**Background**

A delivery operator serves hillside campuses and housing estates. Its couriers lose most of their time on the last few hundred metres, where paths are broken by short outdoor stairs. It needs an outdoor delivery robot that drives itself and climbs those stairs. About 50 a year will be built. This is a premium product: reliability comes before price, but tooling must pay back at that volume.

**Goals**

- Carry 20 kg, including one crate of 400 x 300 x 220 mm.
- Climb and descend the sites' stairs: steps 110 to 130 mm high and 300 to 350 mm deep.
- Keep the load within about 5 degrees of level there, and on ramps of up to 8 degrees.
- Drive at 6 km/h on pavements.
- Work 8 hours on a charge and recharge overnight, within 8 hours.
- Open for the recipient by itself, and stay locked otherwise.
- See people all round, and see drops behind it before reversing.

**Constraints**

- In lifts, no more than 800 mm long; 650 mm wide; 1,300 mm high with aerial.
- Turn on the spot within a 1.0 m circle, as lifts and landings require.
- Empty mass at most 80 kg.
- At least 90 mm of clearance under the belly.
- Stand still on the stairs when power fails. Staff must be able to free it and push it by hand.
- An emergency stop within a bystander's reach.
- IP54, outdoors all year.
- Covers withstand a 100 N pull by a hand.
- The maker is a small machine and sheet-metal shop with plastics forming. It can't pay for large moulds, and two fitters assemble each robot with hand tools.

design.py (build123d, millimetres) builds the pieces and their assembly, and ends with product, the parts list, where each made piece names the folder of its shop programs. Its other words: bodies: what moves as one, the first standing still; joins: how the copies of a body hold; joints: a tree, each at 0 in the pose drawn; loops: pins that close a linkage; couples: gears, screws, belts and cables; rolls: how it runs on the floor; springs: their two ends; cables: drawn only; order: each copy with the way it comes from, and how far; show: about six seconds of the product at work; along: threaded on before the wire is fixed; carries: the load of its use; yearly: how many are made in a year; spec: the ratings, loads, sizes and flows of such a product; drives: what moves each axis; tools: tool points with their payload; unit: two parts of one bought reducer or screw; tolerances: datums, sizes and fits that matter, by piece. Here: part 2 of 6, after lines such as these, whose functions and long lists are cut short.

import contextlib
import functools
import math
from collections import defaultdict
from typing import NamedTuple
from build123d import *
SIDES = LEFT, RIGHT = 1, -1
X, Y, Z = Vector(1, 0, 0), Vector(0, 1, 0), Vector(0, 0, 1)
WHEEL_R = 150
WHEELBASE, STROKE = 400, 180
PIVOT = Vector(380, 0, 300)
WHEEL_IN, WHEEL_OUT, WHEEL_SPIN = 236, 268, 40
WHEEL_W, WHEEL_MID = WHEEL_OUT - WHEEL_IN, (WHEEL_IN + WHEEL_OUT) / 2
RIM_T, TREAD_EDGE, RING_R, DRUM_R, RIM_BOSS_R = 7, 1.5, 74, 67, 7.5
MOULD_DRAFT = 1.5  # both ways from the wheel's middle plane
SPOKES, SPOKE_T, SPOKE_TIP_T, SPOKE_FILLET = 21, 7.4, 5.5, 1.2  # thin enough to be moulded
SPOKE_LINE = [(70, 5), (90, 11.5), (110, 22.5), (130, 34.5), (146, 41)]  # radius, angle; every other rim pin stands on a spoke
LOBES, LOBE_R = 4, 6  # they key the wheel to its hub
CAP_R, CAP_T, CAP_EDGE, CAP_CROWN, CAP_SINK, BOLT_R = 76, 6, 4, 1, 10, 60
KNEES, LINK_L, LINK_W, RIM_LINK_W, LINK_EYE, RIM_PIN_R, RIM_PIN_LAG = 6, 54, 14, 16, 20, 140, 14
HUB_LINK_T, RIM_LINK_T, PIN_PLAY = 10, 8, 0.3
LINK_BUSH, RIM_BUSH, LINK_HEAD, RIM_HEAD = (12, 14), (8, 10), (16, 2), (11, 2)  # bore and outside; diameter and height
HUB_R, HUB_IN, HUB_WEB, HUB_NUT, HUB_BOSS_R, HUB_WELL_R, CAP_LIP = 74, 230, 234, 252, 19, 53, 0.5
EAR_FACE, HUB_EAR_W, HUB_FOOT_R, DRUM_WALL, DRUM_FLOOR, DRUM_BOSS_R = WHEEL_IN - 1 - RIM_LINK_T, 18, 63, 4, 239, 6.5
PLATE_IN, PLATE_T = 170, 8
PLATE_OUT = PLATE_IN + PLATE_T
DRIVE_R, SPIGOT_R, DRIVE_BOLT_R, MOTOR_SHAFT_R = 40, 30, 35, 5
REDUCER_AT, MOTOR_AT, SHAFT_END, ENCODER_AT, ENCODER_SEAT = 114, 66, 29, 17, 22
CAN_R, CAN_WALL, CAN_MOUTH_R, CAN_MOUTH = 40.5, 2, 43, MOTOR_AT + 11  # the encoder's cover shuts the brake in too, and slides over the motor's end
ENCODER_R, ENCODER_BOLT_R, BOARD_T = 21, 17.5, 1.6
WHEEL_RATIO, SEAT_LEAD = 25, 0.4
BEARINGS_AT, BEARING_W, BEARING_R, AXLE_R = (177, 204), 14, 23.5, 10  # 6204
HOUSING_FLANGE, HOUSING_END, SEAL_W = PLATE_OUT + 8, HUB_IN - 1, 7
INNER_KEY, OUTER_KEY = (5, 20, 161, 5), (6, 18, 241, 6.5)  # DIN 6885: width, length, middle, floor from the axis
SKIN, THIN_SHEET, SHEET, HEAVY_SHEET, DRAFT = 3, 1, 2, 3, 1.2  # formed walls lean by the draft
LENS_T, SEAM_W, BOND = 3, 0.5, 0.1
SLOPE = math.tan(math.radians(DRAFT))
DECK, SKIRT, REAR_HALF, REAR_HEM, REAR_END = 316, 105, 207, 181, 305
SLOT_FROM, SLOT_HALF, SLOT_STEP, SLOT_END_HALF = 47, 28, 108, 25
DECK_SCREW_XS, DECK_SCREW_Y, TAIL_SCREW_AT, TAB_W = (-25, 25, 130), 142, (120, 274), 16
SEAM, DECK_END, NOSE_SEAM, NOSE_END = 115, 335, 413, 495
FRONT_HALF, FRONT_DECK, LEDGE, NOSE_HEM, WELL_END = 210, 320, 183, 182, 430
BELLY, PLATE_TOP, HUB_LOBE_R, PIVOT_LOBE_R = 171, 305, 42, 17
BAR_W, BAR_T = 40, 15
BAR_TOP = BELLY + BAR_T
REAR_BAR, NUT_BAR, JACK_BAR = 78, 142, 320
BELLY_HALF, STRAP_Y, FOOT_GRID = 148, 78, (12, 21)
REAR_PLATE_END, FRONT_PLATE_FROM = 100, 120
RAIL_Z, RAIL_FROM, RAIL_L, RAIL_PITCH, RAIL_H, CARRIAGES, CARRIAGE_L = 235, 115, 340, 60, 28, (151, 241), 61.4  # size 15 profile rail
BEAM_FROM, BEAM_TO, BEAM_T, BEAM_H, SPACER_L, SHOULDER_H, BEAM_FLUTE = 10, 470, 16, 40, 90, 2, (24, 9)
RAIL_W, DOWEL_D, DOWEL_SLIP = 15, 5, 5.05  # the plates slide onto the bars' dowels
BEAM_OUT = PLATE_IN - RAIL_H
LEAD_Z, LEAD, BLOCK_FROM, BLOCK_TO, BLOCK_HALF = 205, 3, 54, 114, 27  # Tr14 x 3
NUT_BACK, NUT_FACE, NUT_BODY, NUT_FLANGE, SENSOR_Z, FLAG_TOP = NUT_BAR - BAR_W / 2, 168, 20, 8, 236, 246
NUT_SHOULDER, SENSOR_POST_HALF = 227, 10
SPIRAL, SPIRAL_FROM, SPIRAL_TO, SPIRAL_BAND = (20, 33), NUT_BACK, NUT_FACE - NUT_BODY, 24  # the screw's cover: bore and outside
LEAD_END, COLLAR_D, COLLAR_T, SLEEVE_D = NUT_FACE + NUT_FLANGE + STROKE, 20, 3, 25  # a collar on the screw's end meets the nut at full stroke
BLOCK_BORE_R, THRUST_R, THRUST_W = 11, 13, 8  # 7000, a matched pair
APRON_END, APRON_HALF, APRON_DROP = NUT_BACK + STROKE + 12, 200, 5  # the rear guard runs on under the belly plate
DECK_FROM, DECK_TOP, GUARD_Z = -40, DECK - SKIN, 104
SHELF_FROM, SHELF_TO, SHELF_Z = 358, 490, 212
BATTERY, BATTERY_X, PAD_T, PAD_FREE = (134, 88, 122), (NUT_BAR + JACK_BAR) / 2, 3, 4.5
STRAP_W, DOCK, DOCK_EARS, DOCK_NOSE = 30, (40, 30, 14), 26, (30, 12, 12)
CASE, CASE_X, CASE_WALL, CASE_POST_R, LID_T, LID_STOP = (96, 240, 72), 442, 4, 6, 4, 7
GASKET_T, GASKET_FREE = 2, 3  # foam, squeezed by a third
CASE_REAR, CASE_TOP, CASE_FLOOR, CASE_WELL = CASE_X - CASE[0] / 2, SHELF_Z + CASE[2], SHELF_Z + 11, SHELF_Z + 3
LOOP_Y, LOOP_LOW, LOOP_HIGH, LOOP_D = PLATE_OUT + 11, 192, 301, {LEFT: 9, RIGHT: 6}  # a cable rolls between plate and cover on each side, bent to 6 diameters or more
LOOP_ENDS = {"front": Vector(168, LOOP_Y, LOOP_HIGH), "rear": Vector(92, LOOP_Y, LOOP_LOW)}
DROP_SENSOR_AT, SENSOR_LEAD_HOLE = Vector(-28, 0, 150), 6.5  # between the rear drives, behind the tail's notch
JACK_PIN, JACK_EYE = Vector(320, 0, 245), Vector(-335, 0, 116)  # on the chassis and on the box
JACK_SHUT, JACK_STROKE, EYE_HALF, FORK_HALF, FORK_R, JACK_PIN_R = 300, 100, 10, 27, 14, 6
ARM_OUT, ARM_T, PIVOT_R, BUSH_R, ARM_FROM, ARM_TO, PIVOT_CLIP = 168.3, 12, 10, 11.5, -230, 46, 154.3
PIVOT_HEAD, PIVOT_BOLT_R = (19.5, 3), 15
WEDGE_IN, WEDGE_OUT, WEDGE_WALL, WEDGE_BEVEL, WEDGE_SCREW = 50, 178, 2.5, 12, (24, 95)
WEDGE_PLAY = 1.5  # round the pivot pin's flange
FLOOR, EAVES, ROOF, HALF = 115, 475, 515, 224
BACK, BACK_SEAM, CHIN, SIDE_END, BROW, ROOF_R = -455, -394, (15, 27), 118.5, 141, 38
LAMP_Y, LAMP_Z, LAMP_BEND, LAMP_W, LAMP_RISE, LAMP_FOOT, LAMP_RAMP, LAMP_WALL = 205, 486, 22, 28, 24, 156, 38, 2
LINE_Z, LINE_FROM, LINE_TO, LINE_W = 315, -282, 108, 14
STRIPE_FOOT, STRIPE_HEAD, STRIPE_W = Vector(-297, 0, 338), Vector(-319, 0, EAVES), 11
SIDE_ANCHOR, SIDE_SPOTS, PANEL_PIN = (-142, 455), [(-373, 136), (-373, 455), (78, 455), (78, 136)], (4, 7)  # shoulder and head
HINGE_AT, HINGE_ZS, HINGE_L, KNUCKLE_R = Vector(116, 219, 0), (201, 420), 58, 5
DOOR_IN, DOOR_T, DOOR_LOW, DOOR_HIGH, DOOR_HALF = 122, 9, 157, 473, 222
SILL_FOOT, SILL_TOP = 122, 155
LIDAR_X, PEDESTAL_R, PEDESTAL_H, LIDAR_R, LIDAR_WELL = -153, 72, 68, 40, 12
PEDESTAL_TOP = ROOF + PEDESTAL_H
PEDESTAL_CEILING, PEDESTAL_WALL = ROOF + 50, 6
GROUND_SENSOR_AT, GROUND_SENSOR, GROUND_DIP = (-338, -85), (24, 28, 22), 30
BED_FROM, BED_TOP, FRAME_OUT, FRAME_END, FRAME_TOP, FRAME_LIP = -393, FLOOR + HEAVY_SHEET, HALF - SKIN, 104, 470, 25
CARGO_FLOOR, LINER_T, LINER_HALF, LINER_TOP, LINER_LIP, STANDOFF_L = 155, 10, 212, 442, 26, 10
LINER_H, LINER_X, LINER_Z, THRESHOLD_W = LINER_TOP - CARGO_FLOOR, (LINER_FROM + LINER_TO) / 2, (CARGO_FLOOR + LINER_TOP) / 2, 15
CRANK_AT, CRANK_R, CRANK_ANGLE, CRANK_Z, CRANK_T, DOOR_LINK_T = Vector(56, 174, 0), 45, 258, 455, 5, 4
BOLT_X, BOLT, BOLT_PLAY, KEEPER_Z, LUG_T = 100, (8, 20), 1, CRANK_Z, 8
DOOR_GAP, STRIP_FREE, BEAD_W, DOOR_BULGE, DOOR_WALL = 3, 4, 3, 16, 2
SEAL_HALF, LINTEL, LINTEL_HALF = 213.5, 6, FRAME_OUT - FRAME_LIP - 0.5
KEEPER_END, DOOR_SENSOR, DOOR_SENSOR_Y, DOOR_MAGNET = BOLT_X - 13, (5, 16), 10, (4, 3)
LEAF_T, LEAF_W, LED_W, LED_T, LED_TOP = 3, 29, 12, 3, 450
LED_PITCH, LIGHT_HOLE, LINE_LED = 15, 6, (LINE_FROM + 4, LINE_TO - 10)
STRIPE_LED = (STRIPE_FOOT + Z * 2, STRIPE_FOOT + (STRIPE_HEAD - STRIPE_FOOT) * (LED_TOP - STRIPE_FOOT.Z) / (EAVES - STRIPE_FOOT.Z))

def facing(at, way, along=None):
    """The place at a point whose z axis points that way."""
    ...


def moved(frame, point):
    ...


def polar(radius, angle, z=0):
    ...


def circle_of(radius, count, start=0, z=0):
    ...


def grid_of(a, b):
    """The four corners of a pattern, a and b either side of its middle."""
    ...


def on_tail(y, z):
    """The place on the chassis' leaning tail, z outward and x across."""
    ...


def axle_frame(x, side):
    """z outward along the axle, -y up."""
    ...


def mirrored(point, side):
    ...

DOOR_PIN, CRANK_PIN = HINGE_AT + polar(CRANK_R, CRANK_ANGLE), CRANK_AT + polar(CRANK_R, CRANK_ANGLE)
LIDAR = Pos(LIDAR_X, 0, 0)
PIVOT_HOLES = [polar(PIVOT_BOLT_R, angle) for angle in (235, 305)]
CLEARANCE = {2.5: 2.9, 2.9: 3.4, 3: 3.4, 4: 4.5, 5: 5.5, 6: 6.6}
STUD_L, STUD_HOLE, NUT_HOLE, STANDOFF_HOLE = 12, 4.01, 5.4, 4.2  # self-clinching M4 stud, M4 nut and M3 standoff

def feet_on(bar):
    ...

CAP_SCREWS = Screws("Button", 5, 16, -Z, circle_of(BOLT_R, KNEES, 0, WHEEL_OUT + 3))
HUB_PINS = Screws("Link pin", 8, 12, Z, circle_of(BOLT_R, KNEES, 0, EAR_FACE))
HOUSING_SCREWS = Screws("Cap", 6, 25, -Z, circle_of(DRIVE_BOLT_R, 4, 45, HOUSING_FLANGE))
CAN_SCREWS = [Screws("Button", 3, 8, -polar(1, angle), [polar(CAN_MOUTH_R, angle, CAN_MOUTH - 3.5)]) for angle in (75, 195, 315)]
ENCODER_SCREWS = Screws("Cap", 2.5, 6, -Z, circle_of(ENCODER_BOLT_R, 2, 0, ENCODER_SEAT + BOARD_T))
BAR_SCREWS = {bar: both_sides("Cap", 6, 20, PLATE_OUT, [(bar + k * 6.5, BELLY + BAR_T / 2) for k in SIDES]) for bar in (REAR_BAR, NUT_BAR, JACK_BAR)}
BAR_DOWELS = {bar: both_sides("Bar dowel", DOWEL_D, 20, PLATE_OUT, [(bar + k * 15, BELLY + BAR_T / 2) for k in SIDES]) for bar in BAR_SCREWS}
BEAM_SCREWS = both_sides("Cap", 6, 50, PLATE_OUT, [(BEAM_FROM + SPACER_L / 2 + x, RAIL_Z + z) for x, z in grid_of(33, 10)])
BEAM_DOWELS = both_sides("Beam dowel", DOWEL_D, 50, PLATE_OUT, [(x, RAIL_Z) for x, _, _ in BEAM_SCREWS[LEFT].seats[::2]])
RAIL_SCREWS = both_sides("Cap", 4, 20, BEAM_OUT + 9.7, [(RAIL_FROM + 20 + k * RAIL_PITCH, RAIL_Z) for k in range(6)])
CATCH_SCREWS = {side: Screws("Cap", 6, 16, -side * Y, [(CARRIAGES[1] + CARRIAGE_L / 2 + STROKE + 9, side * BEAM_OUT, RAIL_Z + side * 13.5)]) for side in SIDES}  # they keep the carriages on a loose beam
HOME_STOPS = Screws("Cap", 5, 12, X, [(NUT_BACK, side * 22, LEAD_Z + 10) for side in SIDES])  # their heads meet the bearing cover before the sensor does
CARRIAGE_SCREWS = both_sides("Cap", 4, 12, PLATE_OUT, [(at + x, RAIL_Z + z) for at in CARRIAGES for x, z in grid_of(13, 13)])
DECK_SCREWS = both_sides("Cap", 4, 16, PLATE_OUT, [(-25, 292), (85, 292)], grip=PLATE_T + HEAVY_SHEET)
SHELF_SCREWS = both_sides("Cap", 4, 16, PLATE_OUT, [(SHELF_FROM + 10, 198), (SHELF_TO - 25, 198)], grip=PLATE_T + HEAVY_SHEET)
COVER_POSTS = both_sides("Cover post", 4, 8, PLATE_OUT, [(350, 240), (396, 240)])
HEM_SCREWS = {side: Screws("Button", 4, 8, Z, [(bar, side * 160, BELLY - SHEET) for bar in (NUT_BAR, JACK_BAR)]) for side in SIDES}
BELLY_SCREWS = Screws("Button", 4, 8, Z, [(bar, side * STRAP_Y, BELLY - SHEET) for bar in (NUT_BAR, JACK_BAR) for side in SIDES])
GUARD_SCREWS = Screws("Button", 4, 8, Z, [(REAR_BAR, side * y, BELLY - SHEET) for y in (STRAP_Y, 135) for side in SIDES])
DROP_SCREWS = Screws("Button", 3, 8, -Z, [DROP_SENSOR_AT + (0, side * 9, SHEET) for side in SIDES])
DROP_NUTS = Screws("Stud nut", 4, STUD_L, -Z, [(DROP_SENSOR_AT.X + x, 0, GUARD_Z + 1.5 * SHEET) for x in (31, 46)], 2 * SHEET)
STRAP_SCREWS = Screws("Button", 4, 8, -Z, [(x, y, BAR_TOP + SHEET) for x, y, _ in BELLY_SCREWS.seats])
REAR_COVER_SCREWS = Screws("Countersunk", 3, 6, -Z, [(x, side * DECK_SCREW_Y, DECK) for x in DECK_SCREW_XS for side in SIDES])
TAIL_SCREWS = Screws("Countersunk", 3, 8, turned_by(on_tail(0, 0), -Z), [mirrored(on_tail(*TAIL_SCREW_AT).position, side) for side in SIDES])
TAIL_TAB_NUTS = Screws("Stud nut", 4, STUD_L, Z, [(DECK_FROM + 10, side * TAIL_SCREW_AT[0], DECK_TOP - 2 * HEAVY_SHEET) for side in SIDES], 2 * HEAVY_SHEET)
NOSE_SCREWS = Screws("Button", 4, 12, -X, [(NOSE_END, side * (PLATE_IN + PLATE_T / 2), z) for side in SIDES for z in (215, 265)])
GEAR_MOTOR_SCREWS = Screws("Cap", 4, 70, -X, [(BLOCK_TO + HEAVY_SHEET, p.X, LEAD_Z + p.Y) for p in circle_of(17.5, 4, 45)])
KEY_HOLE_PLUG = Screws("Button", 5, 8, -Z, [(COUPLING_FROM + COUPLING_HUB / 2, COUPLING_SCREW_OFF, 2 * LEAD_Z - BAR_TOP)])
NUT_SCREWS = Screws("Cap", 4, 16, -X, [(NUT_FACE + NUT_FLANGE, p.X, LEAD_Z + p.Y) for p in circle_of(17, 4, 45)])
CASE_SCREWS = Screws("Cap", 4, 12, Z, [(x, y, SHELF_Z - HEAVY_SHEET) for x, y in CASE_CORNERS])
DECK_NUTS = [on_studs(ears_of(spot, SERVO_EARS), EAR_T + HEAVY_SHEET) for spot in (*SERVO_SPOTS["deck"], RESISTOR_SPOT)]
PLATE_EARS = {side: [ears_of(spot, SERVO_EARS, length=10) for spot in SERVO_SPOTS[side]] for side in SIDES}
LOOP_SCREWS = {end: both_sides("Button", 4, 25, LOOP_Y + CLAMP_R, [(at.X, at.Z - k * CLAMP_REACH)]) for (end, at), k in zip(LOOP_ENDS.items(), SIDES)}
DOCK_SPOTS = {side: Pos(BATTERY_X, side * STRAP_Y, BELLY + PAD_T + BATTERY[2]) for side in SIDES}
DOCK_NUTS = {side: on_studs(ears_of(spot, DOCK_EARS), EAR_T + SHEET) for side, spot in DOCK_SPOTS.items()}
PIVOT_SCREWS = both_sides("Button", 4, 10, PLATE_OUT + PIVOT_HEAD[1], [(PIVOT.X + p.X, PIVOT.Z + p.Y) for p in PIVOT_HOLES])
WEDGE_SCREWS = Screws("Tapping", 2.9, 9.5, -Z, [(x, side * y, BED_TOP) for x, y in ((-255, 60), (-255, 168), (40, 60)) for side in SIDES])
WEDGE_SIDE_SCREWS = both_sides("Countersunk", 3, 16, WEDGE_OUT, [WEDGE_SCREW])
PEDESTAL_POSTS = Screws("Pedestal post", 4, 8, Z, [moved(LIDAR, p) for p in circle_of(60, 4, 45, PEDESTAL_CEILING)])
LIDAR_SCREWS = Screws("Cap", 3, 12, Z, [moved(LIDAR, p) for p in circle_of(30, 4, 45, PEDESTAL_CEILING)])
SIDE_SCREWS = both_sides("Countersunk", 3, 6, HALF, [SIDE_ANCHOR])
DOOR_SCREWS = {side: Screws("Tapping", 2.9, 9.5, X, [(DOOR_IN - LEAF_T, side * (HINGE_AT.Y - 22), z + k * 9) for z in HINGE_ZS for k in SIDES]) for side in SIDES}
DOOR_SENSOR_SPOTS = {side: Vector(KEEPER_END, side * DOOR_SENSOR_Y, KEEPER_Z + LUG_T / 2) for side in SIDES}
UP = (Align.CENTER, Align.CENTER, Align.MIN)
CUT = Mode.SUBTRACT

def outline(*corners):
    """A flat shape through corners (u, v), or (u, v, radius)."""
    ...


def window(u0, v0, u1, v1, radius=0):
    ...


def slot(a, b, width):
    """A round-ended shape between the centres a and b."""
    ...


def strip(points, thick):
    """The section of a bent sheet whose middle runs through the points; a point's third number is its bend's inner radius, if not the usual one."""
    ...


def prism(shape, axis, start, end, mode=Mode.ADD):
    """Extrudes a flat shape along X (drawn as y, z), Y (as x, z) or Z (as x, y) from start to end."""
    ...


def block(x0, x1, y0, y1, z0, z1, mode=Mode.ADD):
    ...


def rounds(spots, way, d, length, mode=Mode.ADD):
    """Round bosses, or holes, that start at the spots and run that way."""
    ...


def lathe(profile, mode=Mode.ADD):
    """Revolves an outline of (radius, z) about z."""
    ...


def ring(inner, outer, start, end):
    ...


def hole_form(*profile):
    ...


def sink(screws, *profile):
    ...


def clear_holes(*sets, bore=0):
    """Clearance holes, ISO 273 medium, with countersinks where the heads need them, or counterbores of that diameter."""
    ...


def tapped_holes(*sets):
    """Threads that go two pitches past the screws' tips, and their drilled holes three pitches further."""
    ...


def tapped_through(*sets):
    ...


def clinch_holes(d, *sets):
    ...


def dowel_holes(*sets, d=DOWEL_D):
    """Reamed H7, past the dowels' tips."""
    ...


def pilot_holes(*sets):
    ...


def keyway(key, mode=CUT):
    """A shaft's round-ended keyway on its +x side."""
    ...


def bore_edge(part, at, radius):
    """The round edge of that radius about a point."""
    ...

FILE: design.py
@functools.cache
def tail_lens_body(wall, past=0):
    """The lamp frame's outside less a wall, running on past the face that it is bonded to."""
    foot, crest = LAMP_W / 2 - wall, LAMP_W / 2 - wall - (LAMP_RISE - wall) * 0.1
    low = LAMP_FOOT - 30
    with BuildPart() as body:
        with BuildLine(Plane.YZ.offset(BACK)) as path:
            FilletPolyline((-LAMP_Y, low), (-LAMP_Y, LAMP_Z), (LAMP_Y, LAMP_Z), (LAMP_Y, low), radius=LAMP_BEND)
        section = outline((past, -foot - 0.1 * past), (past, foot + 0.1 * past), (wall - LAMP_RISE, crest, 9 - wall), (wall - LAMP_RISE, -crest, 9 - wall))
        sweep(Pos(BACK, -LAMP_Y, low) * section, path.wire())
        split(bisect_by=Plane((BACK, 0, LAMP_FOOT), z_dir=(LAMP_RAMP, 0, LAMP_RISE)).offset(wall))  # the legs run out in a ramp
    return body.part


def make_tail_lens():
    with BuildPart() as lens:
        add(tail_lens_body(0))
        add(tail_lens_body(LAMP_WALL, 5), mode=CUT)
        block(BACK - BOND, 0, -HALF, HALF, FLOOR, ROOF, CUT)
    return lens.part


def line_shape():
    return slot((LINE_FROM + LINE_W / 2, LINE_Z), (LINE_TO - LINE_W / 2, LINE_Z), LINE_W)


def stripe_shape():
    """The upright light line: it leaves the level one in a curve, and runs on over the eaves."""
    way = (STRIPE_HEAD - STRIPE_FOOT).normalized()
    tip, head = (LINE_FROM - 4, LINE_Z + 6), STRIPE_HEAD + way * 60
    return strip([tip, (STRIPE_FOOT.X, STRIPE_FOOT.Z - 6, 12), (head.X, head.Z)], STRIPE_W)


def light_holes(start, end):
    """One before each LED of a strip."""
    count, way = int((end - start).length / LED_PITCH), (end - start).normalized()
    return [(start + end) / 2 + way * (k - (count - 1) / 2) * LED_PITCH for k in range(count)]


def side_panel(side):
    """One screw fixes it; at the others it has slots that point away from that one, so that it can grow and shrink."""
    sill = SILL_FOOT - 4
    with BuildPart() as panel:
        prism(outline((BACK_SEAM + 2 * SEAM_W, FLOOR), (sill, FLOOR), (SIDE_END, SILL_TOP), (SIDE_END, EAVES), (BACK_SEAM + 2 * SEAM_W, EAVES)), Y, side * FRAME_OUT, side * HALF)
        for z in HINGE_ZS:
            prism(window(HINGE_AT.X - KNUCKLE_R - 1, z - HINGE_L / 2 - 1, BROW, z + HINGE_L / 2 + 1), Y, -HALF, HALF, CUT)
        lights = light_holes(*[Vector(x, 0, LINE_Z) for x in LINE_LED]) + light_holes(*STRIPE_LED)
        rounds(lights, side * Y, LIGHT_HOLE, HALF, CUT)  # under the lenses
        for spot in map(Vector, SIDE_SPOTS):
            away = (spot - Vector(SIDE_ANCHOR)).normalized() * 1.2
            prism(slot(spot - away, spot + away, PANEL_PIN[0] + 0.2), Y, -HALF, HALF, CUT)
        clear_holes(SIDE_SCREWS[side])
    return panel.part


def make_left_side_panel():
    return side_panel(LEFT)


def make_right_side_panel():
    return side_panel(RIGHT)


def make_line_lens():
    with BuildPart() as lens:
        prism(line_shape(), Y, -LENS_T / 2, LENS_T / 2)
    return lens.part


def stripe_lens(side):
    """It lies on the side panel, and on the roof's shoulder."""
    middle, reach = HALF - ROOF_R - (ROOF - EAVES) * SLOPE, ROOF_R + 0.9
    with BuildPart() as lens:
        with BuildSketch(Plane.YZ) as section:
            with Locations((side * middle, ROOF - ROOF_R)):
                Circle(reach + LENS_T - BOND)
                Circle(reach, mode=CUT)
            add(window(side * (middle + 12), EAVES - 0.2, side * 2 * HALF, ROOF + 10), mode=Mode.INTERSECT)
            add(window(side * HALF, LINE_Z, side * (HALF + LENS_T), EAVES - 0.2))
        extrude(amount=BACK)
        prism(stripe_shape(), Y, -2 * HALF, 2 * HALF, Mode.INTERSECT)
    return lens.part


def make_left_stripe_lens():
    return stripe_lens(LEFT)


def make_right_stripe_lens():
    return stripe_lens(RIGHT)


def wedge_cover(side):
    wall = WEDGE_WALL
    outer = [(-320, FLOOR), (-312, 105), (-24, 38), (-24, 19), (21, 19), (21, 48), (58, FLOOR)]
    inner = [(-317.5, FLOOR), (-310.5, 107.3), (-24 + wall, 40), (-24 + wall, 19), (21 - wall, 19), (21 - wall, 48.7), (55.1, FLOOR)]
    tip, heel = (Vector(x, 0, z) for x, z in outer[1:3])

    def bevel(inset):
        reach = WEDGE_BEVEL + 1 + inset * math.sqrt(2)
        for flank, out in ((WEDGE_OUT, 1), (WEDGE_IN, -1)):
            section = outline((side * (flank - out * reach), 1), (side * (flank + out), 1), (side * (flank + out), -reach))
            extrude(Plane(heel, Y, tip - heel).offset(-inset) * section, amount=WHEELBASE, mode=CUT)

    with BuildPart() as hollow:
        prism(outline(*inner), Y, side * (WEDGE_IN + wall), side * (WEDGE_OUT - wall))
        bevel(wall)
    with BuildPart() as wedge:
        prism(outline(*outer), Y, side * WEDGE_IN, side * WEDGE_OUT)
        fillet([e for e in wedge.edges() if 20 < e.center().Z < FLOOR - 6], 2)
        bevel(0)
        add(hollow.part, mode=CUT)
        rounds([(0, side * WEDGE_OUT, 0)], -side * Y, 2 * (PIVOT_HEAD[0] + WEDGE_PLAY), wall, CUT)  # clears the pivot pin's flange
        for x, y, _ in (seat for seat in WEDGE_SCREWS.seats if seat[1] * side > 0):  # lugs on the side walls
            block(x - 4, x + 4, y - 8, y + 8, FLOOR - 10, FLOOR)
        rounds([(WEDGE_SCREW[0], side * ARM_OUT, WEDGE_SCREW[1])], side * Y, 10, WEDGE_OUT - ARM_OUT - 1)
        pilot_holes(WEDGE_SCREWS)
        clear_holes(WEDGE_SIDE_SCREWS[side])
    return wedge.part


def make_left_wedge_cover():
    return wedge_cover(LEFT)


def make_right_wedge_cover():
    return wedge_cover(RIGHT)


def door(side):
    # A leaf with two walls, stiff against twisting, with the lug that its link pulls, and the keeper that the bolt drops into
    out, pin, edge = DOOR_IN + DOOR_T, mirrored(DOOR_PIN, side), side * DOOR_GAP / 2
    low, high, outer = DOOR_LOW + 3, FRAME_TOP - (LINTEL + BEAD_W) / 2, LINER_HALF - 6
    bulge = lambda wall: window(side * (3.5 + wall), CARGO_FLOOR + LINER_T + 3 + wall, side * (187 - wall), LINER_TOP - LINER_T - 2 - wall, 7 - wall)
    with BuildPart() as leaf:
        prism(window(edge, DOOR_LOW, side * DOOR_HALF, DOOR_HIGH, 3), X, DOOR_IN, out)
        chamfer(leaf.edges().group_by(Axis.X)[-1], 1.5)
        prism(window(side * 189, 240, side * (LINER_HALF - 8), 381, 5), X, DOOR_IN, out - 2.5, CUT)
        block(DOOR_IN - LEAF_T, DOOR_IN, edge, side * (outer + BEAD_W), low, high + BEAD_W)  # a bead that presses into the seal; the hinges' leaves complete it
        block(DOOR_IN - LEAF_T, DOOR_IN, 0, side * outer, low + BEAD_W, high, CUT)
        block(DOOR_IN - LEAF_T, DOOR_IN, edge, side * outer, *[LINER_TOP - (LINER_T + k * BEAD_W) / 2 for k in SIDES])
        for z in HINGE_ZS:
            block(DOOR_IN - LEAF_T, DOOR_IN, side * (HINGE_AT.Y - LEAF_W - 0.5), side * HALF, z - HINGE_L / 2 - 0.5, z + HINGE_L / 2 + 0.5, CUT)
        prism(bulge(0), X, DOOR_IN - DOOR_BULGE, DOOR_IN)
        prism(bulge(DOOR_WALL), X, DOOR_IN - DOOR_BULGE + DOOR_WALL, out - 2.5, CUT)
        rounds([(out - 1, side * (95 + y), LINER_Z + z) for y, z in grid_of(32, 45)], -X, 6, DOOR_T + DOOR_BULGE - 2)
        rounds([(DOOR_IN - DOOR_BULGE, side * (95 + y), LINER_Z + z) for y, z in grid_of(82, 122)], X, 8, DOOR_WALL, CUT)  # the powder leaves here
        prism(outline((DOOR_IN, pin.Y - side * 16), (pin.X - 7, pin.Y - side * 7, 6), (pin.X - 7, pin.Y + side * 7, 6), (DOOR_IN, pin.Y + side * 7)), Z, CRANK_Z, CRANK_Z + LUG_T)
        prism(outline((DOOR_IN, side * 2.5), (KEEPER_END, side * 2.5), (KEEPER_END, side * 23, 3), (DOOR_IN, side * 26)), Z, KEEPER_Z, KEEPER_Z + LUG_T)
        block(BOLT_X - BOLT[0] / 2 - BOLT_PLAY, BOLT_X + BOLT[0] / 2 + BOLT_PLAY, 0, side * (BOLT[1] / 2 + 1.5), KEEPER_Z, KEEPER_Z + LUG_T, CUT)
        rounds([pin + Z * CRANK_Z], Z, 6, LUG_T, CUT)  # takes an M5 heat-set insert
        rounds([DOOR_SENSOR_SPOTS[side]], X, DOOR_MAGNET[0] + BOND, DOOR_MAGNET[1], CUT)
        sink(DOOR_SCREWS[side], (1.16, 0), (1.16, 10.3))
    return leaf.part


def make_left_door():
    return door(LEFT)


def make_right_door():
    return door(RIGHT)


WELL_FLOOR = PEDESTAL_TOP - LIDAR_WELL
WELL_R, PEDESTAL_IN, PEDESTAL_LAND = LIDAR_R + 0.2, PEDESTAL_R - PEDESTAL_WALL, PEDESTAL_R - 2
WELL_GROOVE = (WELL_FLOOR + 5, WELL_FLOOR + 7.7, LIDAR_R + 1.55)  # from, to, radius; O-ring 80 x 2, ISO 3601
PEDESTAL_RELIEF = (ROOF + 5, PEDESTAL_CEILING - 1, PEDESTAL_R - SKIN)  # from, to, radius
PEDESTAL_PROFILE = [(PEDESTAL_LAND, ROOF), (PEDESTAL_R, ROOF), (PEDESTAL_R, PEDESTAL_TOP, 3), (WELL_R + 0.5, PEDESTAL_TOP), (WELL_R, PEDESTAL_TOP - 1), (WELL_R, WELL_FLOOR), (10, WELL_FLOOR),
                    (10, PEDESTAL_CEILING), (PEDESTAL_IN, PEDESTAL_CEILING), (PEDESTAL_IN, ROOF + GASKET_T), (PEDESTAL_LAND, ROOF + GASKET_T)]


def pedestal_hollow():
    # Pockets round the lidar's well, between the posts
    inner, outer = WELL_R + 4.3, PEDESTAL_IN - 0.5
    with BuildSketch() as pockets:
        for start, sweep in ((-28, 56), (62, 56), (152, 56), (242, 56)):
            with BuildLine(mode=Mode.PRIVATE):
                middle = CenterArc((0, 0), (inner + outer) / 2, start, sweep)
            SlotArc(middle, outer - inner)
    return pockets.sketch


def make_pedestal():
    with BuildPart() as pedestal:
        lathe(PEDESTAL_PROFILE)
        lathe(ring(LIDAR_R, WELL_GROOVE[2], *WELL_GROOVE[:2]), CUT)
        lathe(ring(WELL_R, PEDESTAL_RELIEF[2], *PEDESTAL_RELIEF[:2]), CUT)
        prism(pedestal_hollow(), Z, PEDESTAL_CEILING, PEDESTAL_TOP - SKIN, CUT)
        with Locations(LIDAR.inverse()):
            tapped_holes(PEDESTAL_POSTS)
            clear_holes(LIDAR_SCREWS)
    return pedestal.part


def make_pedestal_gasket():
    # It keeps rain from running under the pedestal
    with BuildPart() as gasket:
        lathe(ring(PEDESTAL_IN, PEDESTAL_LAND - 0.4, 0, GASKET_FREE))
    return gasket.part


# ---- Wheels
def wheel_cores():
    """What the mould's cores leave open in a side face: windows, bore and holes."""
    flare = WHEEL_W / 2 * math.tan(math.radians(MOULD_DRAFT))
    root, belly, waist, neck, tip = (polar(*spot) for spot in SPOKE_LINE)
    with BuildSketch() as spoke:
        with BuildLine():
            bow = TangentArc(waist, neck, tangent=ThreePointArc(root, belly, waist) % 1)
            offset(amount=SPOKE_T / 2)
        make_face()
        with BuildLine():
            TangentArc(neck, tip, tangent=bow % 1)
            offset(amount=SPOKE_TIP_T / 2)
        make_face()
    with BuildSketch() as cores:
        Circle(WHEEL_R - RIM_T)
        Circle(RING_R, mode=CUT)
        with PolarLocations(0, SPOKES):
            add(spoke.sketch, mode=CUT)
        with PolarLocations(RIM_PIN_R, KNEES, -RIM_PIN_LAG):
            Circle(RIM_BOSS_R, mode=CUT)
        offset(amount=-SPOKE_FILLET)
        offset(amount=SPOKE_FILLET)
        Circle(DRUM_R + flare)
        with PolarLocations(DRUM_R, LOBES, 45):
            Circle(LOBE_R - flare, mode=CUT)
        with PolarLocations(DRUM_R + 1, LOBES, 45):
            Circle(3)
        with PolarLocations(RIM_PIN_R, KNEES, -RIM_PIN_LAG):
            Circle(RIM_BUSH[0] / 2 + flare)
    return cores.sketch


def make_elastic_wheel():
    """98 Shore A, 80 MPa. A step's edge dents it 22 mm with 300 N (a laden rear wheel on stairs), 39 mm with twice that and 45 mm with 950 N, when the spokes lie on each other."""
    face, shoulder = -WHEEL_W / 2, WHEEL_R - (WHEEL_W / 2 - TREAD_EDGE) * math.tan(math.radians(MOULD_DRAFT))
    with BuildPart() as wheel:
        lathe([(0, 0), (WHEEL_R, 0), (shoulder, face + TREAD_EDGE), (shoulder - TREAD_EDGE, face), (0, face)])
        extrude(Pos(0, 0, face) * wheel_cores(), amount=-face, taper=MOULD_DRAFT, mode=CUT)
        mirror(about=Plane.XY)
    return wheel.part


CAP_PROFILE = [(0, WHEEL_OUT + 3.5), (HUB_WELL_R, WHEEL_OUT + 3.5), (HUB_WELL_R, WHEEL_OUT), (DRUM_R + 0.2, WHEEL_OUT), (DRUM_R + 0.2, WHEEL_OUT - CAP_LIP),
               (CAP_R, WHEEL_OUT - CAP_LIP), (CAP_R, WHEEL_OUT + CAP_T, CAP_EDGE), (0, WHEEL_OUT + CAP_T + CAP_CROWN)]  # its lip squeezes the wheel's inner ring


def make_hub_cap():
    with BuildPart() as cap:
        lathe(CAP_PROFILE)
        clear_holes(CAP_SCREWS, bore=CAP_SINK)
    return cap.part


def flat_link(length, thick, hole, width, eye):
    with BuildPart() as link:
        with BuildSketch() as shape:
            add(slot((0, 0), (length, 0), width))
            if eye > width:
                with Locations((0, 0), (length, 0)):
                    Circle(eye / 2)
                fillet([v for v in shape.vertices() if abs(abs(v.Y) - width / 2) < 0.01], eye / 2)
        extrude(amount=thick)
        rounds([(0, 0, 0), (length, 0, 0)], Z, hole, thick, CUT)
        chamfer([edge for x in (0, length) for edge in bore_edge(link, (x, 0, thick), hole / 2)], SEAT_LEAD)
    return link.part


def make_hub_link():
    """The links fold freely to 41 mm of straight dent (56 as the spokes turn the rim), so they carry only side loads.
    A skid turn's 110 N on one pair is 10 N m at the hub: 50 MPa on the bush's ends."""
    return flat_link(LINK_L, HUB_LINK_T, LINK_BUSH[1], LINK_W, LINK_EYE)


def make_rim_link():
    with BuildPart() as link:
        extrude(slot((0, 0), (LINK_L, 0), RIM_LINK_W), amount=RIM_LINK_T)
        rounds([(0, 0, 0)], Z, HUB_PINS.d, RIM_LINK_T, CUT)  # tapped for the knee pin
        rounds([(LINK_L, 0, 0)], Z, RIM_BUSH[1], RIM_LINK_T, CUT)
        chamfer(bore_edge(link, (LINK_L, 0, RIM_LINK_T), RIM_BUSH[1] / 2), SEAT_LEAD)
    return link.part


# ---- Wheel drives
HUB_BLANK = [(AXLE_R + 0.5, HUB_IN), (HUB_WELL_R, HUB_IN), (HUB_WELL_R, EAR_FACE), (HUB_R, EAR_FACE), (HUB_R, WHEEL_IN), (DRUM_R, WHEEL_IN), (DRUM_R, WHEEL_OUT - 1), (DRUM_R - 1, WHEEL_OUT),
             (AXLE_R, WHEEL_OUT), (AXLE_R, HUB_IN + 0.5)]
HUB_EAR_H = WHEEL_IN + 0.3 - EAR_FACE
HUB_KEYWAY = 12.8  # DIN 6885, from the axis


def hub_foot():
    """The flange is cut back between its ears, where the knees swing in."""
    with BuildSketch() as foot:
        Circle(HUB_FOOT_R)
        with PolarLocations(BOLT_R, KNEES):
            Rectangle(BOLT_R, HUB_EAR_W)
        fillet([v for v in foot.vertices() if abs(Vector(v).length - HUB_FOOT_R) < 0.01], 5.5)
    return foot.sketch


def drum_room():
    """The drum is a thin wall, with a boss at each pin and behind each scallop."""
    with BuildSketch() as room:
        Circle(DRUM_R - DRUM_WALL)
        with PolarLocations(BOLT_R, KNEES):
            Circle(DRUM_BOSS_R, mode=CUT)
        with PolarLocations(DRUM_R, LOBES, 45):
            Circle(LOBE_R + DRUM_WALL - 1, mode=CUT)
        offset(amount=-8.5)
        offset(amount=8.5)
    return room.sketch


def make_hub():
    with BuildPart() as hub:
        lathe(HUB_BLANK)
        with BuildSketch(Plane.XY.offset(EAR_FACE)):
            Circle(HUB_R + 1)
            add(hub_foot(), mode=CUT)
        extrude(amount=HUB_EAR_H, mode=CUT)
        lathe(ring(HUB_BOSS_R, HUB_WELL_R, HUB_WEB, WHEEL_OUT), CUT)
        with BuildSketch(Plane.XY.offset(DRUM_FLOOR)):
            add(drum_room())
            Circle(HUB_BOSS_R, mode=CUT)
        extrude(amount=WHEEL_W, mode=CUT)
        rounds([(0, 0, HUB_NUT)], Z, 2 * HUB_BOSS_R, WHEEL_W, CUT)
        rounds(circle_of(DRUM_R, LOBES, 45, WHEEL_IN), Z, 2 * LOBE_R, WHEEL_W, CUT)
        block(0, HUB_KEYWAY, -OUTER_KEY[0] / 2, OUTER_KEY[0] / 2, HUB_IN, HUB_NUT, CUT)
        tapped_holes(CAP_SCREWS, HUB_PINS)
    return hub.part


AXLE_FROM, AXLE_STEP, AXLE_COLLAR, AXLE_END = 149, 174, BEARINGS_AT[1] + BEARING_W, 270.5
AXLE_GROOVE, AXLE_RELIEF = (BEARINGS_AT[0] - 1.3, BEARINGS_AT[0], 9.5), (HUB_NUT - 0.5, HUB_NUT + 2.5, 6.9)  # from, to, radius; DIN 471 and DIN 76
SEAL_R, NUT_R = 15, 8  # M16 x 1.5
AXLE_PROFILE = [(0, AXLE_FROM), (7.3, AXLE_FROM), (7.99, AXLE_FROM + 0.7), (7.99, AXLE_STEP), (AXLE_R - 0.5, AXLE_STEP), (AXLE_R, AXLE_STEP + 0.5), (AXLE_R, AXLE_COLLAR),
                (13.5, AXLE_COLLAR), (13.5, AXLE_COLLAR + 2), (SEAL_R, AXLE_COLLAR + 4.5), (SEAL_R, HUB_IN), (AXLE_R - 0.01, HUB_IN), (AXLE_R - 0.01, HUB_NUT - 1),
                (AXLE_R - 0.5, HUB_NUT - 0.5), (NUT_R, HUB_NUT - 0.5), (NUT_R, AXLE_END - 1), (NUT_R - 1, AXLE_END), (0, AXLE_END)]


def make_stub_axle():
    with BuildPart() as axle:
        lathe(AXLE_PROFILE)
        for start, end, radius in (AXLE_GROOVE, AXLE_RELIEF):
            lathe(ring(radius, SEAL_R, start, end), CUT)
        keyway(INNER_KEY)
        keyway(OUTER_KEY)
    return axle.part


BARREL_R, HOUSING_GROOVE = 28.5, (AXLE_COLLAR, AXLE_COLLAR + 1.85, 24.75)  # DIN 472 groove
HOUSING_PROFILE = [(BEARING_R - 3, AXLE_STEP), (SPIGOT_R - 0.5, AXLE_STEP), (SPIGOT_R - 0.02, AXLE_STEP + 0.5), (SPIGOT_R - 0.02, PLATE_OUT), (HUB_LOBE_R, PLATE_OUT),
                   (HUB_LOBE_R, HOUSING_FLANGE), (BARREL_R, HOUSING_FLANGE), (BARREL_R, HOUSING_END - 1), (BARREL_R - 1, HOUSING_END), (BEARING_R + 0.4, HOUSING_END),
                   (BEARING_R, HOUSING_END - 1), (BEARING_R, BEARINGS_AT[0]), (BEARING_R - 3, BEARINGS_AT[0])]


def make_bearing_housing():
    with BuildPart() as housing:
        lathe(HOUSING_PROFILE)
        lathe(ring(SEAL_R, HOUSING_GROOVE[2], *HOUSING_GROOVE[:2]), CUT)
        clear_holes(HOUSING_SCREWS)
    return housing.part

SPACER_PROFILE, SLEEVE_PROFILE = (ring(*radii, BEARINGS_AT[0] + BEARING_W, BEARINGS_AT[1]) for radii in ((BEARING_R - 3, BEARING_R - 0.1), (AXLE_R + 0.15, AXLE_R + 3)))


def make_bearing_spacer():
    with BuildPart() as spacer:
        lathe(SPACER_PROFILE)
    return spacer.part


def make_axle_sleeve():
    """It carries the press from one inner ring to the other, past the balls."""
    with BuildPart() as sleeve:
        lathe(SLEEVE_PROFILE)
    return sleeve.part


ENCODER_LEAD_Z, ENCODER_WELL, GROMMET, CAN_BOSS_R = 25.5, (14.5, ENCODER_AT + 2), (4, 6, 4), 22
CAN_GROOVE = (MOTOR_AT + 1.5, MOTOR_AT + 4.2, DRIVE_R + 1.55)  # from, to, radius; O-ring 80 x 2, ISO 3601
ENCODER_COVER_PROFILE = [(0, ENCODER_AT), (CAN_BOSS_R, ENCODER_AT), (CAN_BOSS_R + 3, ENCODER_SEAT - CAN_WALL), (CAN_R - 0.5, ENCODER_SEAT - CAN_WALL), (CAN_R, ENCODER_SEAT - CAN_WALL + 0.5),
                         (CAN_R, MOTOR_AT - 4), (CAN_MOUTH_R, MOTOR_AT - 1), (CAN_MOUTH_R, CAN_MOUTH), (DRIVE_R + 0.5, CAN_MOUTH), (DRIVE_R + 0.03, CAN_MOUTH - 0.5), (DRIVE_R + 0.03, MOTOR_AT),
                         (CAN_R - CAN_WALL, MOTOR_AT), (CAN_R - CAN_WALL, ENCODER_SEAT), (ENCODER_WELL[0], ENCODER_SEAT), ENCODER_WELL, (0, ENCODER_WELL[1])]


def make_encoder_cover():
    with BuildPart() as cover:
        lathe(ENCODER_COVER_PROFILE)
        lathe(ring(DRIVE_R, CAN_GROOVE[2], *CAN_GROOVE[:2]), CUT)
        clear_holes(*CAN_SCREWS)
        tapped_through(ENCODER_SCREWS)
        rounds([(0, -CAN_R, ENCODER_LEAD_Z)], Y, GROMMET[1], GROMMET[2], CUT)  # for the lead of board and brake
    return cover.part


def make_encoder_board():
    with BuildPart() as board:
        Cylinder(ENCODER_R, BOARD_T, align=UP)
        rounds(circle_of(ENCODER_BOLT_R, 2), Z, 2.7, BOARD_T, CUT)
    return board.part


# ---- Chassis frame; the right side takes the same pieces as the left
def hub_lobe(x):
    """The corners of the round end that carries a wheel drive."""
    return [(x - HUB_LOBE_R, WHEEL_R - HUB_LOBE_R, HUB_LOBE_R - 1), (x + HUB_LOBE_R, WHEEL_R - HUB_LOBE_R, HUB_LOBE_R - 1), (x + HUB_LOBE_R, BELLY, 8)]


def seat_bore(at, way, radius, length, lead=0.5):
    """A through bore with a lead-in at both ends."""
    with Locations(facing(at, way)):
        add(hole_form((radius + lead, 0), (radius, lead), (radius, length - lead), (radius + lead, length)), mode=CUT)


def drive_seat(x):
    with Locations(axle_frame(x, LEFT)):
        clear_holes(HOUSING_SCREWS)
    seat_bore((x, PLATE_IN, WHEEL_R), Y, SPIGOT_R, PLATE_T, SEAT_LEAD)


def make_rear_plate():
    with BuildPart() as plate:
        prism(outline(*hub_lobe(0), (REAR_PLATE_END, BELLY, 3), (REAR_PLATE_END, PLATE_TOP, 3), (-HUB_LOBE_R, PLATE_TOP, 3)), Y, PLATE_IN, PLATE_OUT)
        prism(slot((52, LOOP_LOW + 4), (66, LOOP_LOW + 4), 18), Y, PLATE_IN, PLATE_OUT, CUT)  # the slide's cable comes in here
        drive_seat(0)
        clear_holes(BAR_SCREWS[REAR_BAR][LEFT], BEAM_SCREWS[LEFT], DECK_SCREWS[LEFT])
        dowel_holes(BAR_DOWELS[REAR_BAR][LEFT], d=DOWEL_SLIP)
        dowel_holes(BEAM_DOWELS[LEFT])
        tapped_through(LOOP_SCREWS["rear"][LEFT])
    return plate.part


def make_front_plate():
    front, crown = NOSE_END - SKIN, PIVOT.Z + PIVOT_LOBE_R
    with BuildPart() as plate:
        prism(outline((FRONT_PLATE_FROM, BELLY, 3), (WHEELBASE - HUB_LOBE_R, BELLY, 8), *hub_lobe(WHEELBASE), (front, BELLY + 14, 3), (front, 280, 3), (PIVOT.X + PIVOT_LOBE_R, 280, 8),
                      (PIVOT.X + PIVOT_LOBE_R, crown, 16), (PIVOT.X - PIVOT_LOBE_R + 5, crown, 12), (PIVOT.X - PIVOT_LOBE_R - 6, PLATE_TOP, 8), (FRONT_PLATE_FROM, PLATE_TOP)), Y, PLATE_IN, PLATE_OUT)
        prism(window(REAR_PLATE_END, LOOP_HIGH - 7, LOOP_ENDS["front"].X - 16, DECK, 4), Y, PLATE_IN, PLATE_OUT, CUT)  # the slide's cable goes out here
        prism(window(178, 198, 214, 250, 8), Y, PLATE_IN, PLATE_OUT, CUT)
        prism(window(272, 198, 332, 262, 8), Y, PLATE_IN, PLATE_OUT, CUT)
        prism(window(414, 210, 470, 264, 8), Y, PLATE_IN, PLATE_OUT, CUT)
        drive_seat(WHEELBASE)
        seat_bore((PIVOT.X, PLATE_IN, PIVOT.Z), Y, PIVOT_R, PLATE_T)
        clear_holes(BAR_SCREWS[NUT_BAR][LEFT], BAR_SCREWS[JACK_BAR][LEFT], CARRIAGE_SCREWS[LEFT], SHELF_SCREWS[LEFT])
        dowel_holes(BAR_DOWELS[NUT_BAR][LEFT], BAR_DOWELS[JACK_BAR][LEFT], d=DOWEL_SLIP)
        tapped_through(COVER_POSTS[LEFT], LOOP_SCREWS["front"][LEFT], PIVOT_SCREWS[LEFT])
        with Locations((0, PLATE_IN + PLATE_OUT, 0)):
            tapped_through(*PLATE_EARS[RIGHT])
        tapped_holes(NOSE_SCREWS)
    return plate.part


def make_cross_bar():
    """All three are milled to length and drilled alike; dowels take the actuator's twist."""
    with BuildPart() as bar:
        block(REAR_BAR - BAR_W / 2, REAR_BAR + BAR_W / 2, -PLATE_IN, PLATE_IN, BELLY, BAR_TOP)
        tapped_holes(*BAR_SCREWS[REAR_BAR].values())
        dowel_holes(*BAR_DOWELS[REAR_BAR].values())
        tapped_through(GUARD_SCREWS)
        with Locations((REAR_BAR - NUT_BAR, 0, 0)):
            tapped_through(*HEM_SCREWS.values())
        clear_holes(feet_on(REAR_BAR), bore=11)
    return bar.part


def rail_shoulder():
    return window(RAIL_FROM, RAIL_Z - BEAM_H / 2, BEAM_TO, RAIL_Z - RAIL_W / 2)


def spacer_window():
    return window(BEAM_FROM + 21, RAIL_Z - BEAM_FLUTE[0] / 2, BEAM_FROM + SPACER_L - 21, RAIL_Z + BEAM_FLUTE[0] / 2, 9)


def beam_flute():
    return window(RAIL_FROM, RAIL_Z - BEAM_FLUTE[0] / 2, BEAM_TO - 20, RAIL_Z + BEAM_FLUTE[0] / 2, 9)


def make_slide_beam():
    """The rail is pushed against its shoulder; the right beam is turned over."""
    with BuildPart() as beam:
        block(BEAM_FROM, BEAM_TO, BEAM_OUT - BEAM_T, BEAM_OUT, RAIL_Z - BEAM_H / 2, RAIL_Z + BEAM_H / 2)
        prism(rail_shoulder(), Y, BEAM_OUT, BEAM_OUT + SHOULDER_H)
        for flute in (spacer_window(), beam_flute()):
            prism(flute, Y, BEAM_OUT - BEAM_T, BEAM_OUT - BEAM_T + BEAM_FLUTE[1], CUT)
        tapped_through(BEAM_SCREWS[LEFT], RAIL_SCREWS[LEFT], CATCH_SCREWS[LEFT])
        dowel_holes(BEAM_DOWELS[LEFT])
    return beam.part


def make_beam_spacer():
    with BuildPart() as spacer:
        block(BEAM_FROM, BEAM_FROM + SPACER_L, BEAM_OUT, PLATE_IN, RAIL_Z - BEAM_H / 2, RAIL_Z + BEAM_H / 2)
        prism(spacer_window(), Y, BEAM_OUT, PLATE_IN, CUT)
        clear_holes(BEAM_SCREWS[LEFT])
        dowel_holes(BEAM_DOWELS[LEFT])
    return spacer.part


def channel(top, low, start, end):
    """A heavy sheet between the side plates, with its flanges down."""
    y, z = PLATE_IN - HEAVY_SHEET / 2, top - HEAVY_SHEET / 2
    prism(strip([(-y, low), (-y, z), (y, z), (y, low)], HEAVY_SHEET), X, start, end)


def make_rear_deck():
    with BuildPart() as deck:
        channel(DECK_TOP, 284, DECK_FROM, REAR_PLATE_END)
        prism(window(SLOT_FROM - 2, -SLOT_HALF - 2, REAR_END, SLOT_HALF + 2, 4), Z, PLATE_TOP, DECK, CUT)
        for side in SIDES:
            prism(slot((REAR_BAR, side * DECK_SCREW_Y), (DECK_SCREW_XS[-1], side * DECK_SCREW_Y), TAB_W), Z, DECK_TOP - HEAVY_SHEET, DECK_TOP)
        tapped_through(REAR_COVER_SCREWS)
        clinch_holes(NUT_HOLE, *DECK_SCREWS.values())
        clinch_holes(STUD_HOLE, TAIL_TAB_NUTS, *DECK_NUTS)
    return deck.part


def make_tail_tab():
    y, top = TAIL_SCREW_AT[0], DECK_TOP - 1.5 * HEAVY_SHEET
    pad = [moved(on_tail(*TAIL_SCREW_AT), (0, up, -SKIN - BOND - HEAVY_SHEET / 2)) for up in (9, -9)]
    with BuildPart() as tab:
        prism(strip([(DECK_FROM + 18, top), (DECK_FROM - 15, top), *[(p.X, p.Z) for p in pad]], HEAVY_SHEET), Y, y - TAB_W / 2, y + TAB_W / 2)
        clear_holes(TAIL_TAB_NUTS)
        tapped_through(TAIL_SCREWS)
    return tab.part


def make_shelf():
    with BuildPart() as shelf:
        channel(SHELF_Z, WHEEL_R + DRIVE_R + 1, SHELF_FROM, SHELF_TO)
        rounds([(WHEELBASE, -PLATE_IN, WHEEL_R)], Y, 2 * CAN_MOUTH_R + 6, 2 * PLATE_IN, CUT)  # the wheel drives pass under it as they go in
        prism(window(CASE_X - 38, -106, CASE_X + 38, 106, 4), Z, SHELF_Z - 5, SHELF_Z, CUT)
        prism(window(SHELF_FROM - 10, -116, CASE_REAR - 1, 116, 8), Z, SHELF_Z - 5, SHELF_Z, CUT)  # the front motors' leads come up here
        clinch_holes(NUT_HOLE, *SHELF_SCREWS.values())
        clear_holes(CASE_SCREWS)
    return shelf.part


def make_rear_guard():
    """Its apron still laps the belly plate at full stroke, and keeps the wheels' splash from screw and rails. The slide is run out to reach the packs."""
    under, apron = BELLY - SHEET / 2, BELLY - SHEET / 2 - APRON_DROP
    with BuildPart() as guard:
        prism(strip([(APRON_END, apron), (NUT_BACK - 4, apron), (REAR_PLATE_END, under), (54, under), (40, GUARD_Z), (DECK_FROM, GUARD_Z)], SHEET), Y, -BELLY_HALF, BELLY_HALF)
        prism(window(NUT_BACK + 6, -APRON_HALF, APRON_END, APRON_HALF, 8), Z, apron - SHEET / 2, apron + SHEET / 2)
        clear_holes(GUARD_SCREWS)
        clinch_holes(STUD_HOLE, DROP_NUTS)
    return guard.part


def make_sensor_bracket():
    x, top, foot = DROP_SENSOR_AT.X, DROP_SENSOR_AT.Z + SHEET / 2, GUARD_Z + SHEET
    with BuildPart() as bracket:
        prism(strip([(x - 10, top), (x + 18, top), (x + 18, foot), (x + 54, foot)], SHEET), Y, -GROUND_SENSOR[1] / 2, GROUND_SENSOR[1] / 2)
        rounds([DROP_SENSOR_AT], Z, SENSOR_LEAD_HOLE, SHEET, CUT)
        clear_holes(DROP_SCREWS, DROP_NUTS)
    return bracket.part


def make_belly_plate():
    under = BELLY - SHEET / 2
    with BuildPart() as plate:
        prism(strip([(NUT_BAR - BAR_W / 2, under), (WHEELBASE - 54, under), (WHEELBASE - 40, GUARD_Z), (WHEELBASE + 36, GUARD_Z), (WHEELBASE + 82, NOSE_HEM - 6)], SHEET), Y, -BELLY_HALF, BELLY_HALF)
        rounds([(WHEELBASE, side * 100, GUARD_Z - SHEET) for side in SIDES], Z, 8, 2 * SHEET, CUT)  # drains
        clear_holes(BELLY_SCREWS)
    return plate.part


STRAP_SEAT = BELLY + PAD_T + BATTERY[2] - SHEET  # the floor of the pack's groove


def make_battery_strap():
    foot, top, leg, toe = BAR_TOP + SHEET / 2, STRAP_SEAT + SHEET / 2, (BATTERY[0] + SHEET) / 2 + 0.3, JACK_BAR - BATTERY_X + 10
    with BuildPart() as strap:
        prism(strip([(BATTERY_X + x, z) for x, z in ((-toe, foot), (-leg, foot), (-leg, top), (leg, top), (leg, foot), (toe, foot))], SHEET), Y, STRAP_Y - STRAP_W / 2, STRAP_Y + STRAP_W / 2)
        extrude(DOCK_SPOTS[LEFT] * dock_nose(0.5), amount=-SHEET, mode=CUT)
        clear_holes(STRAP_SCREWS)
        clinch_holes(STUD_HOLE, DOCK_NUTS[LEFT])
    return strap.part


def make_battery_pad():
    """Soft foam, 10 kPa as squeezed: it holds the pack up against its strap with four times its weight."""
    with BuildPart() as pad:
        extrude(window(-BATTERY[0] / 2, -BATTERY[1] / 2, BATTERY[0] / 2, BATTERY[1] / 2, 4), amount=PAD_FREE)
    return pad.part


def make_screw_block():
    with BuildPart() as housing:
        block(BLOCK_FROM, BLOCK_TO, -BLOCK_HALF, BLOCK_HALF, BAR_TOP, 2 * LEAD_Z - BAR_TOP)
        rounds([(BLOCK_TO, 0, LEAD_Z)], -X, 2 * BLOCK_BORE_R, BLOCK_TO - BLOCK_FROM, CUT)
        rounds([(BLOCK_TO, 0, LEAD_Z)], -X, 2 * THRUST_R, 2 * THRUST_W, CUT)
        chamfer(bore_edge(housing, (BLOCK_TO, 0, LEAD_Z), THRUST_R), SEAT_LEAD)
        rounds(KEY_HOLE_PLUG.seats, -Z, KEY_HOLE_PLUG.d, LEAD_Z - BAR_TOP, CUT)  # in line with the coupling's clamp screw; a screw then shuts it
        clear_holes(GEAR_MOTOR_SCREWS)
        tapped_holes(feet_on(REAR_BAR))
    return housing.part


def make_bearing_cover():
    """It holds the lead screw's bearings in, and is the home sensor's target."""
    with BuildPart() as cover:
        prism(window(-BLOCK_HALF, BAR_TOP, BLOCK_HALF, FLAG_TOP, 3), X, BLOCK_TO, BLOCK_TO + HEAVY_SHEET)
        rounds([(BLOCK_TO, 0, LEAD_Z)], X, 2 * BLOCK_BORE_R, HEAVY_SHEET, CUT)
        clear_holes(GEAR_MOTOR_SCREWS)
    return cover.part


def nut_bracket_face():
    half = [(BLOCK_HALF, BAR_TOP), (BLOCK_HALF, NUT_SHOULDER), (SENSOR_POST_HALF, NUT_SHOULDER), (SENSOR_POST_HALF, FLAG_TOP)]
    return outline(*[(side * y, z) for side in SIDES for y, z in half[::side]])


def make_nut_bracket():
    with BuildPart() as bracket:
        prism(nut_bracket_face(), X, NUT_BACK, NUT_FACE)
        rounds([(NUT_FACE, 0, LEAD_Z)], -X, 2 * BLOCK_BORE_R + 0.5, NUT_BODY, CUT)
        rounds([(NUT_BACK, 0, LEAD_Z)], X, SPIRAL[1] + 1, SPIRAL_TO - NUT_BACK, CUT)  # the spiral cover folds into it
        chamfer(bore_edge(bracket, (NUT_BACK, 0, LEAD_Z), (SPIRAL[1] + 1) / 2), SEAT_LEAD)
        rounds([(NUT_FACE, 0, SENSOR_Z)], -X, 8, NUT_FACE - NUT_BACK, CUT)  # M8 x 1 for the home sensor
        rounds([(NUT_FACE, 0, SENSOR_Z)], -X, 10, NUT_FACE - NUT_BACK - 14, CUT)
        tapped_holes(NUT_SCREWS, HOME_STOPS, feet_on(NUT_BAR))
    return bracket.part


SPIRAL_SEAT_PROFILE = [(7.5, BLOCK_TO + 0.5), (BLOCK_BORE_R - 0.5, BLOCK_TO + 0.5), (BLOCK_BORE_R - BOND, BLOCK_TO + 1), (BLOCK_BORE_R - BOND, BLOCK_TO + HEAVY_SHEET), (THRUST_R, BLOCK_TO + HEAVY_SHEET),
                       (THRUST_R, SPIRAL_FROM), (SPIRAL[0] / 2 - 0.2, SPIRAL_FROM), (SPIRAL[0] / 2 - 0.2, SPIRAL_FROM + 9), (SPIRAL[0] / 2 - 1, SPIRAL_FROM + 10), (7.5, SPIRAL_FROM + 10)]


def make_spiral_seat():
    """It centres the small end of the screw's spiral cover."""
    with BuildPart() as seat:
        lathe(SPIRAL_SEAT_PROFILE)
    return seat.part


def make_screw_sleeve():
    """It keeps rain and grit off the greased screw ahead of the nut."""
    start, end, outer, inner = NUT_FACE + NUT_FLANGE + 0.3, LEAD_END + COLLAR_T + 8, SLEEVE_D / 2 - BOND, COLLAR_D / 2 + 0.8
    with BuildPart() as sleeve:
        lathe([(inner + 0.5, start), (outer - 0.3, start), (outer, start + 1), (outer, end + 2), (0, end + 2), (0, end), (inner, end), (inner, start + 1)])
    return sleeve.part


FORK_FLOOR = JACK_PIN.Z - 19
JACK_BRACKET_SIDE = [(JACK_BAR - BAR_W / 2, BAR_TOP), (JACK_BAR + BAR_W / 2, BAR_TOP), (JACK_BAR + BAR_W / 2, FORK_FLOOR), (JACK_PIN.X + FORK_R - 2, JACK_PIN.Z + FORK_R, FORK_R),
                     (JACK_PIN.X - FORK_R + 2, JACK_PIN.Z + FORK_R, FORK_R), (JACK_BAR - BAR_W / 2, FORK_FLOOR)]
FORK_GAP = EYE_HALF + 0.2


def make_actuator_bracket():
    with BuildPart() as bracket:
        prism(outline(*JACK_BRACKET_SIDE), Y, -FORK_HALF, FORK_HALF)
        block(0, WHEELBASE, -FORK_GAP, FORK_GAP, FORK_FLOOR, DECK, CUT)
        seat_bore(JACK_PIN - Y * FORK_HALF, Y, JACK_PIN_R, 2 * FORK_HALF)
        rounds([(JACK_BAR - BAR_W / 2, 0, LEAD_Z)], X, SLEEVE_D, BAR_W, CUT)  # the lead screw's sleeve is bonded in here
        tapped_holes(feet_on(JACK_BAR))
    return bracket.part


JACK_CLIP = FORK_HALF + 0.4
JACK_PIN_PROFILE = [(0, -FORK_HALF - 3), (7.5, -FORK_HALF - 3), (8, -FORK_HALF - 2.5), (8, -FORK_HALF), (JACK_PIN_R - 0.02, -FORK_HALF), (JACK_PIN_R - 0.02, JACK_CLIP + 3),
                    (JACK_PIN_R - 0.7, JACK_CLIP + 3.7), (0, JACK_CLIP + 3.7)]
JACK_PIN_GROOVE = (JACK_CLIP, JACK_CLIP + 1.15, 4.5)  # DIN 6799, size 9


def make_actuator_pin():
    with BuildPart() as pin:
        lathe(JACK_PIN_PROFILE)
        lathe(ring(JACK_PIN_GROOVE[2], 8, *JACK_PIN_GROOVE[:2]), CUT)
    return pin.part


PIVOT_PIN_PROFILE = [(0, PIVOT_CLIP - 2.5), (PIVOT_R - 0.7, PIVOT_CLIP - 2.5), (PIVOT_R - 0.01, PIVOT_CLIP - 1.8), (PIVOT_R - 0.01, PLATE_OUT), (PIVOT_HEAD[0], PLATE_OUT),
                     (PIVOT_HEAD[0], PLATE_OUT + PIVOT_HEAD[1] - 0.5), (PIVOT_HEAD[0] - 0.5, PLATE_OUT + PIVOT_HEAD[1]), (0, PLATE_OUT + PIVOT_HEAD[1])]
PIVOT_PIN_GROOVE = (PIVOT_CLIP, PIVOT_CLIP + 1.3, 9.5)  # DIN 471


def make_pivot_pin():
    """It slides into plate and bush, and two screws hold its flange."""
    with BuildPart() as pin:
        lathe(PIVOT_PIN_PROFILE)
        lathe(ring(PIVOT_PIN_GROOVE[2], 13, *PIVOT_PIN_GROOVE[:2]), CUT)
        rounds([p + Z * PLATE_OUT for p in PIVOT_HOLES], Z, CLEARANCE[4], PIVOT_HEAD[1], CUT)
    return pin.part


# ---- Electronics case
def case_outside():
    return window(CASE_REAR, -CASE[1] / 2, CASE_REAR + CASE[0], CASE[1] / 2, CASE_POST_R)


def case_room():
    """The pocket, which leaves a post in each corner."""
    x, y, post = CASE[0] / 2 - CASE_WALL, CASE[1] / 2 - CASE_WALL, 2 * CASE_POST_R
    quarter = [(x, y - post), (x - post, y)]
    return outline(*[(CASE_X + i * u, j * v, 9) for i, j in ((1, 1), (-1, 1), (-1, -1), (1, -1)) for u, v in quarter[::i * j]])


def case_well():
    """It is narrower between the contactor's screws."""
    half = [(20, -108), (20, -78), (30, -60), (30, 106)]
    return outline(*[(CASE_X + side * x, y, 9) for side in SIDES for x, y in half[::side]])
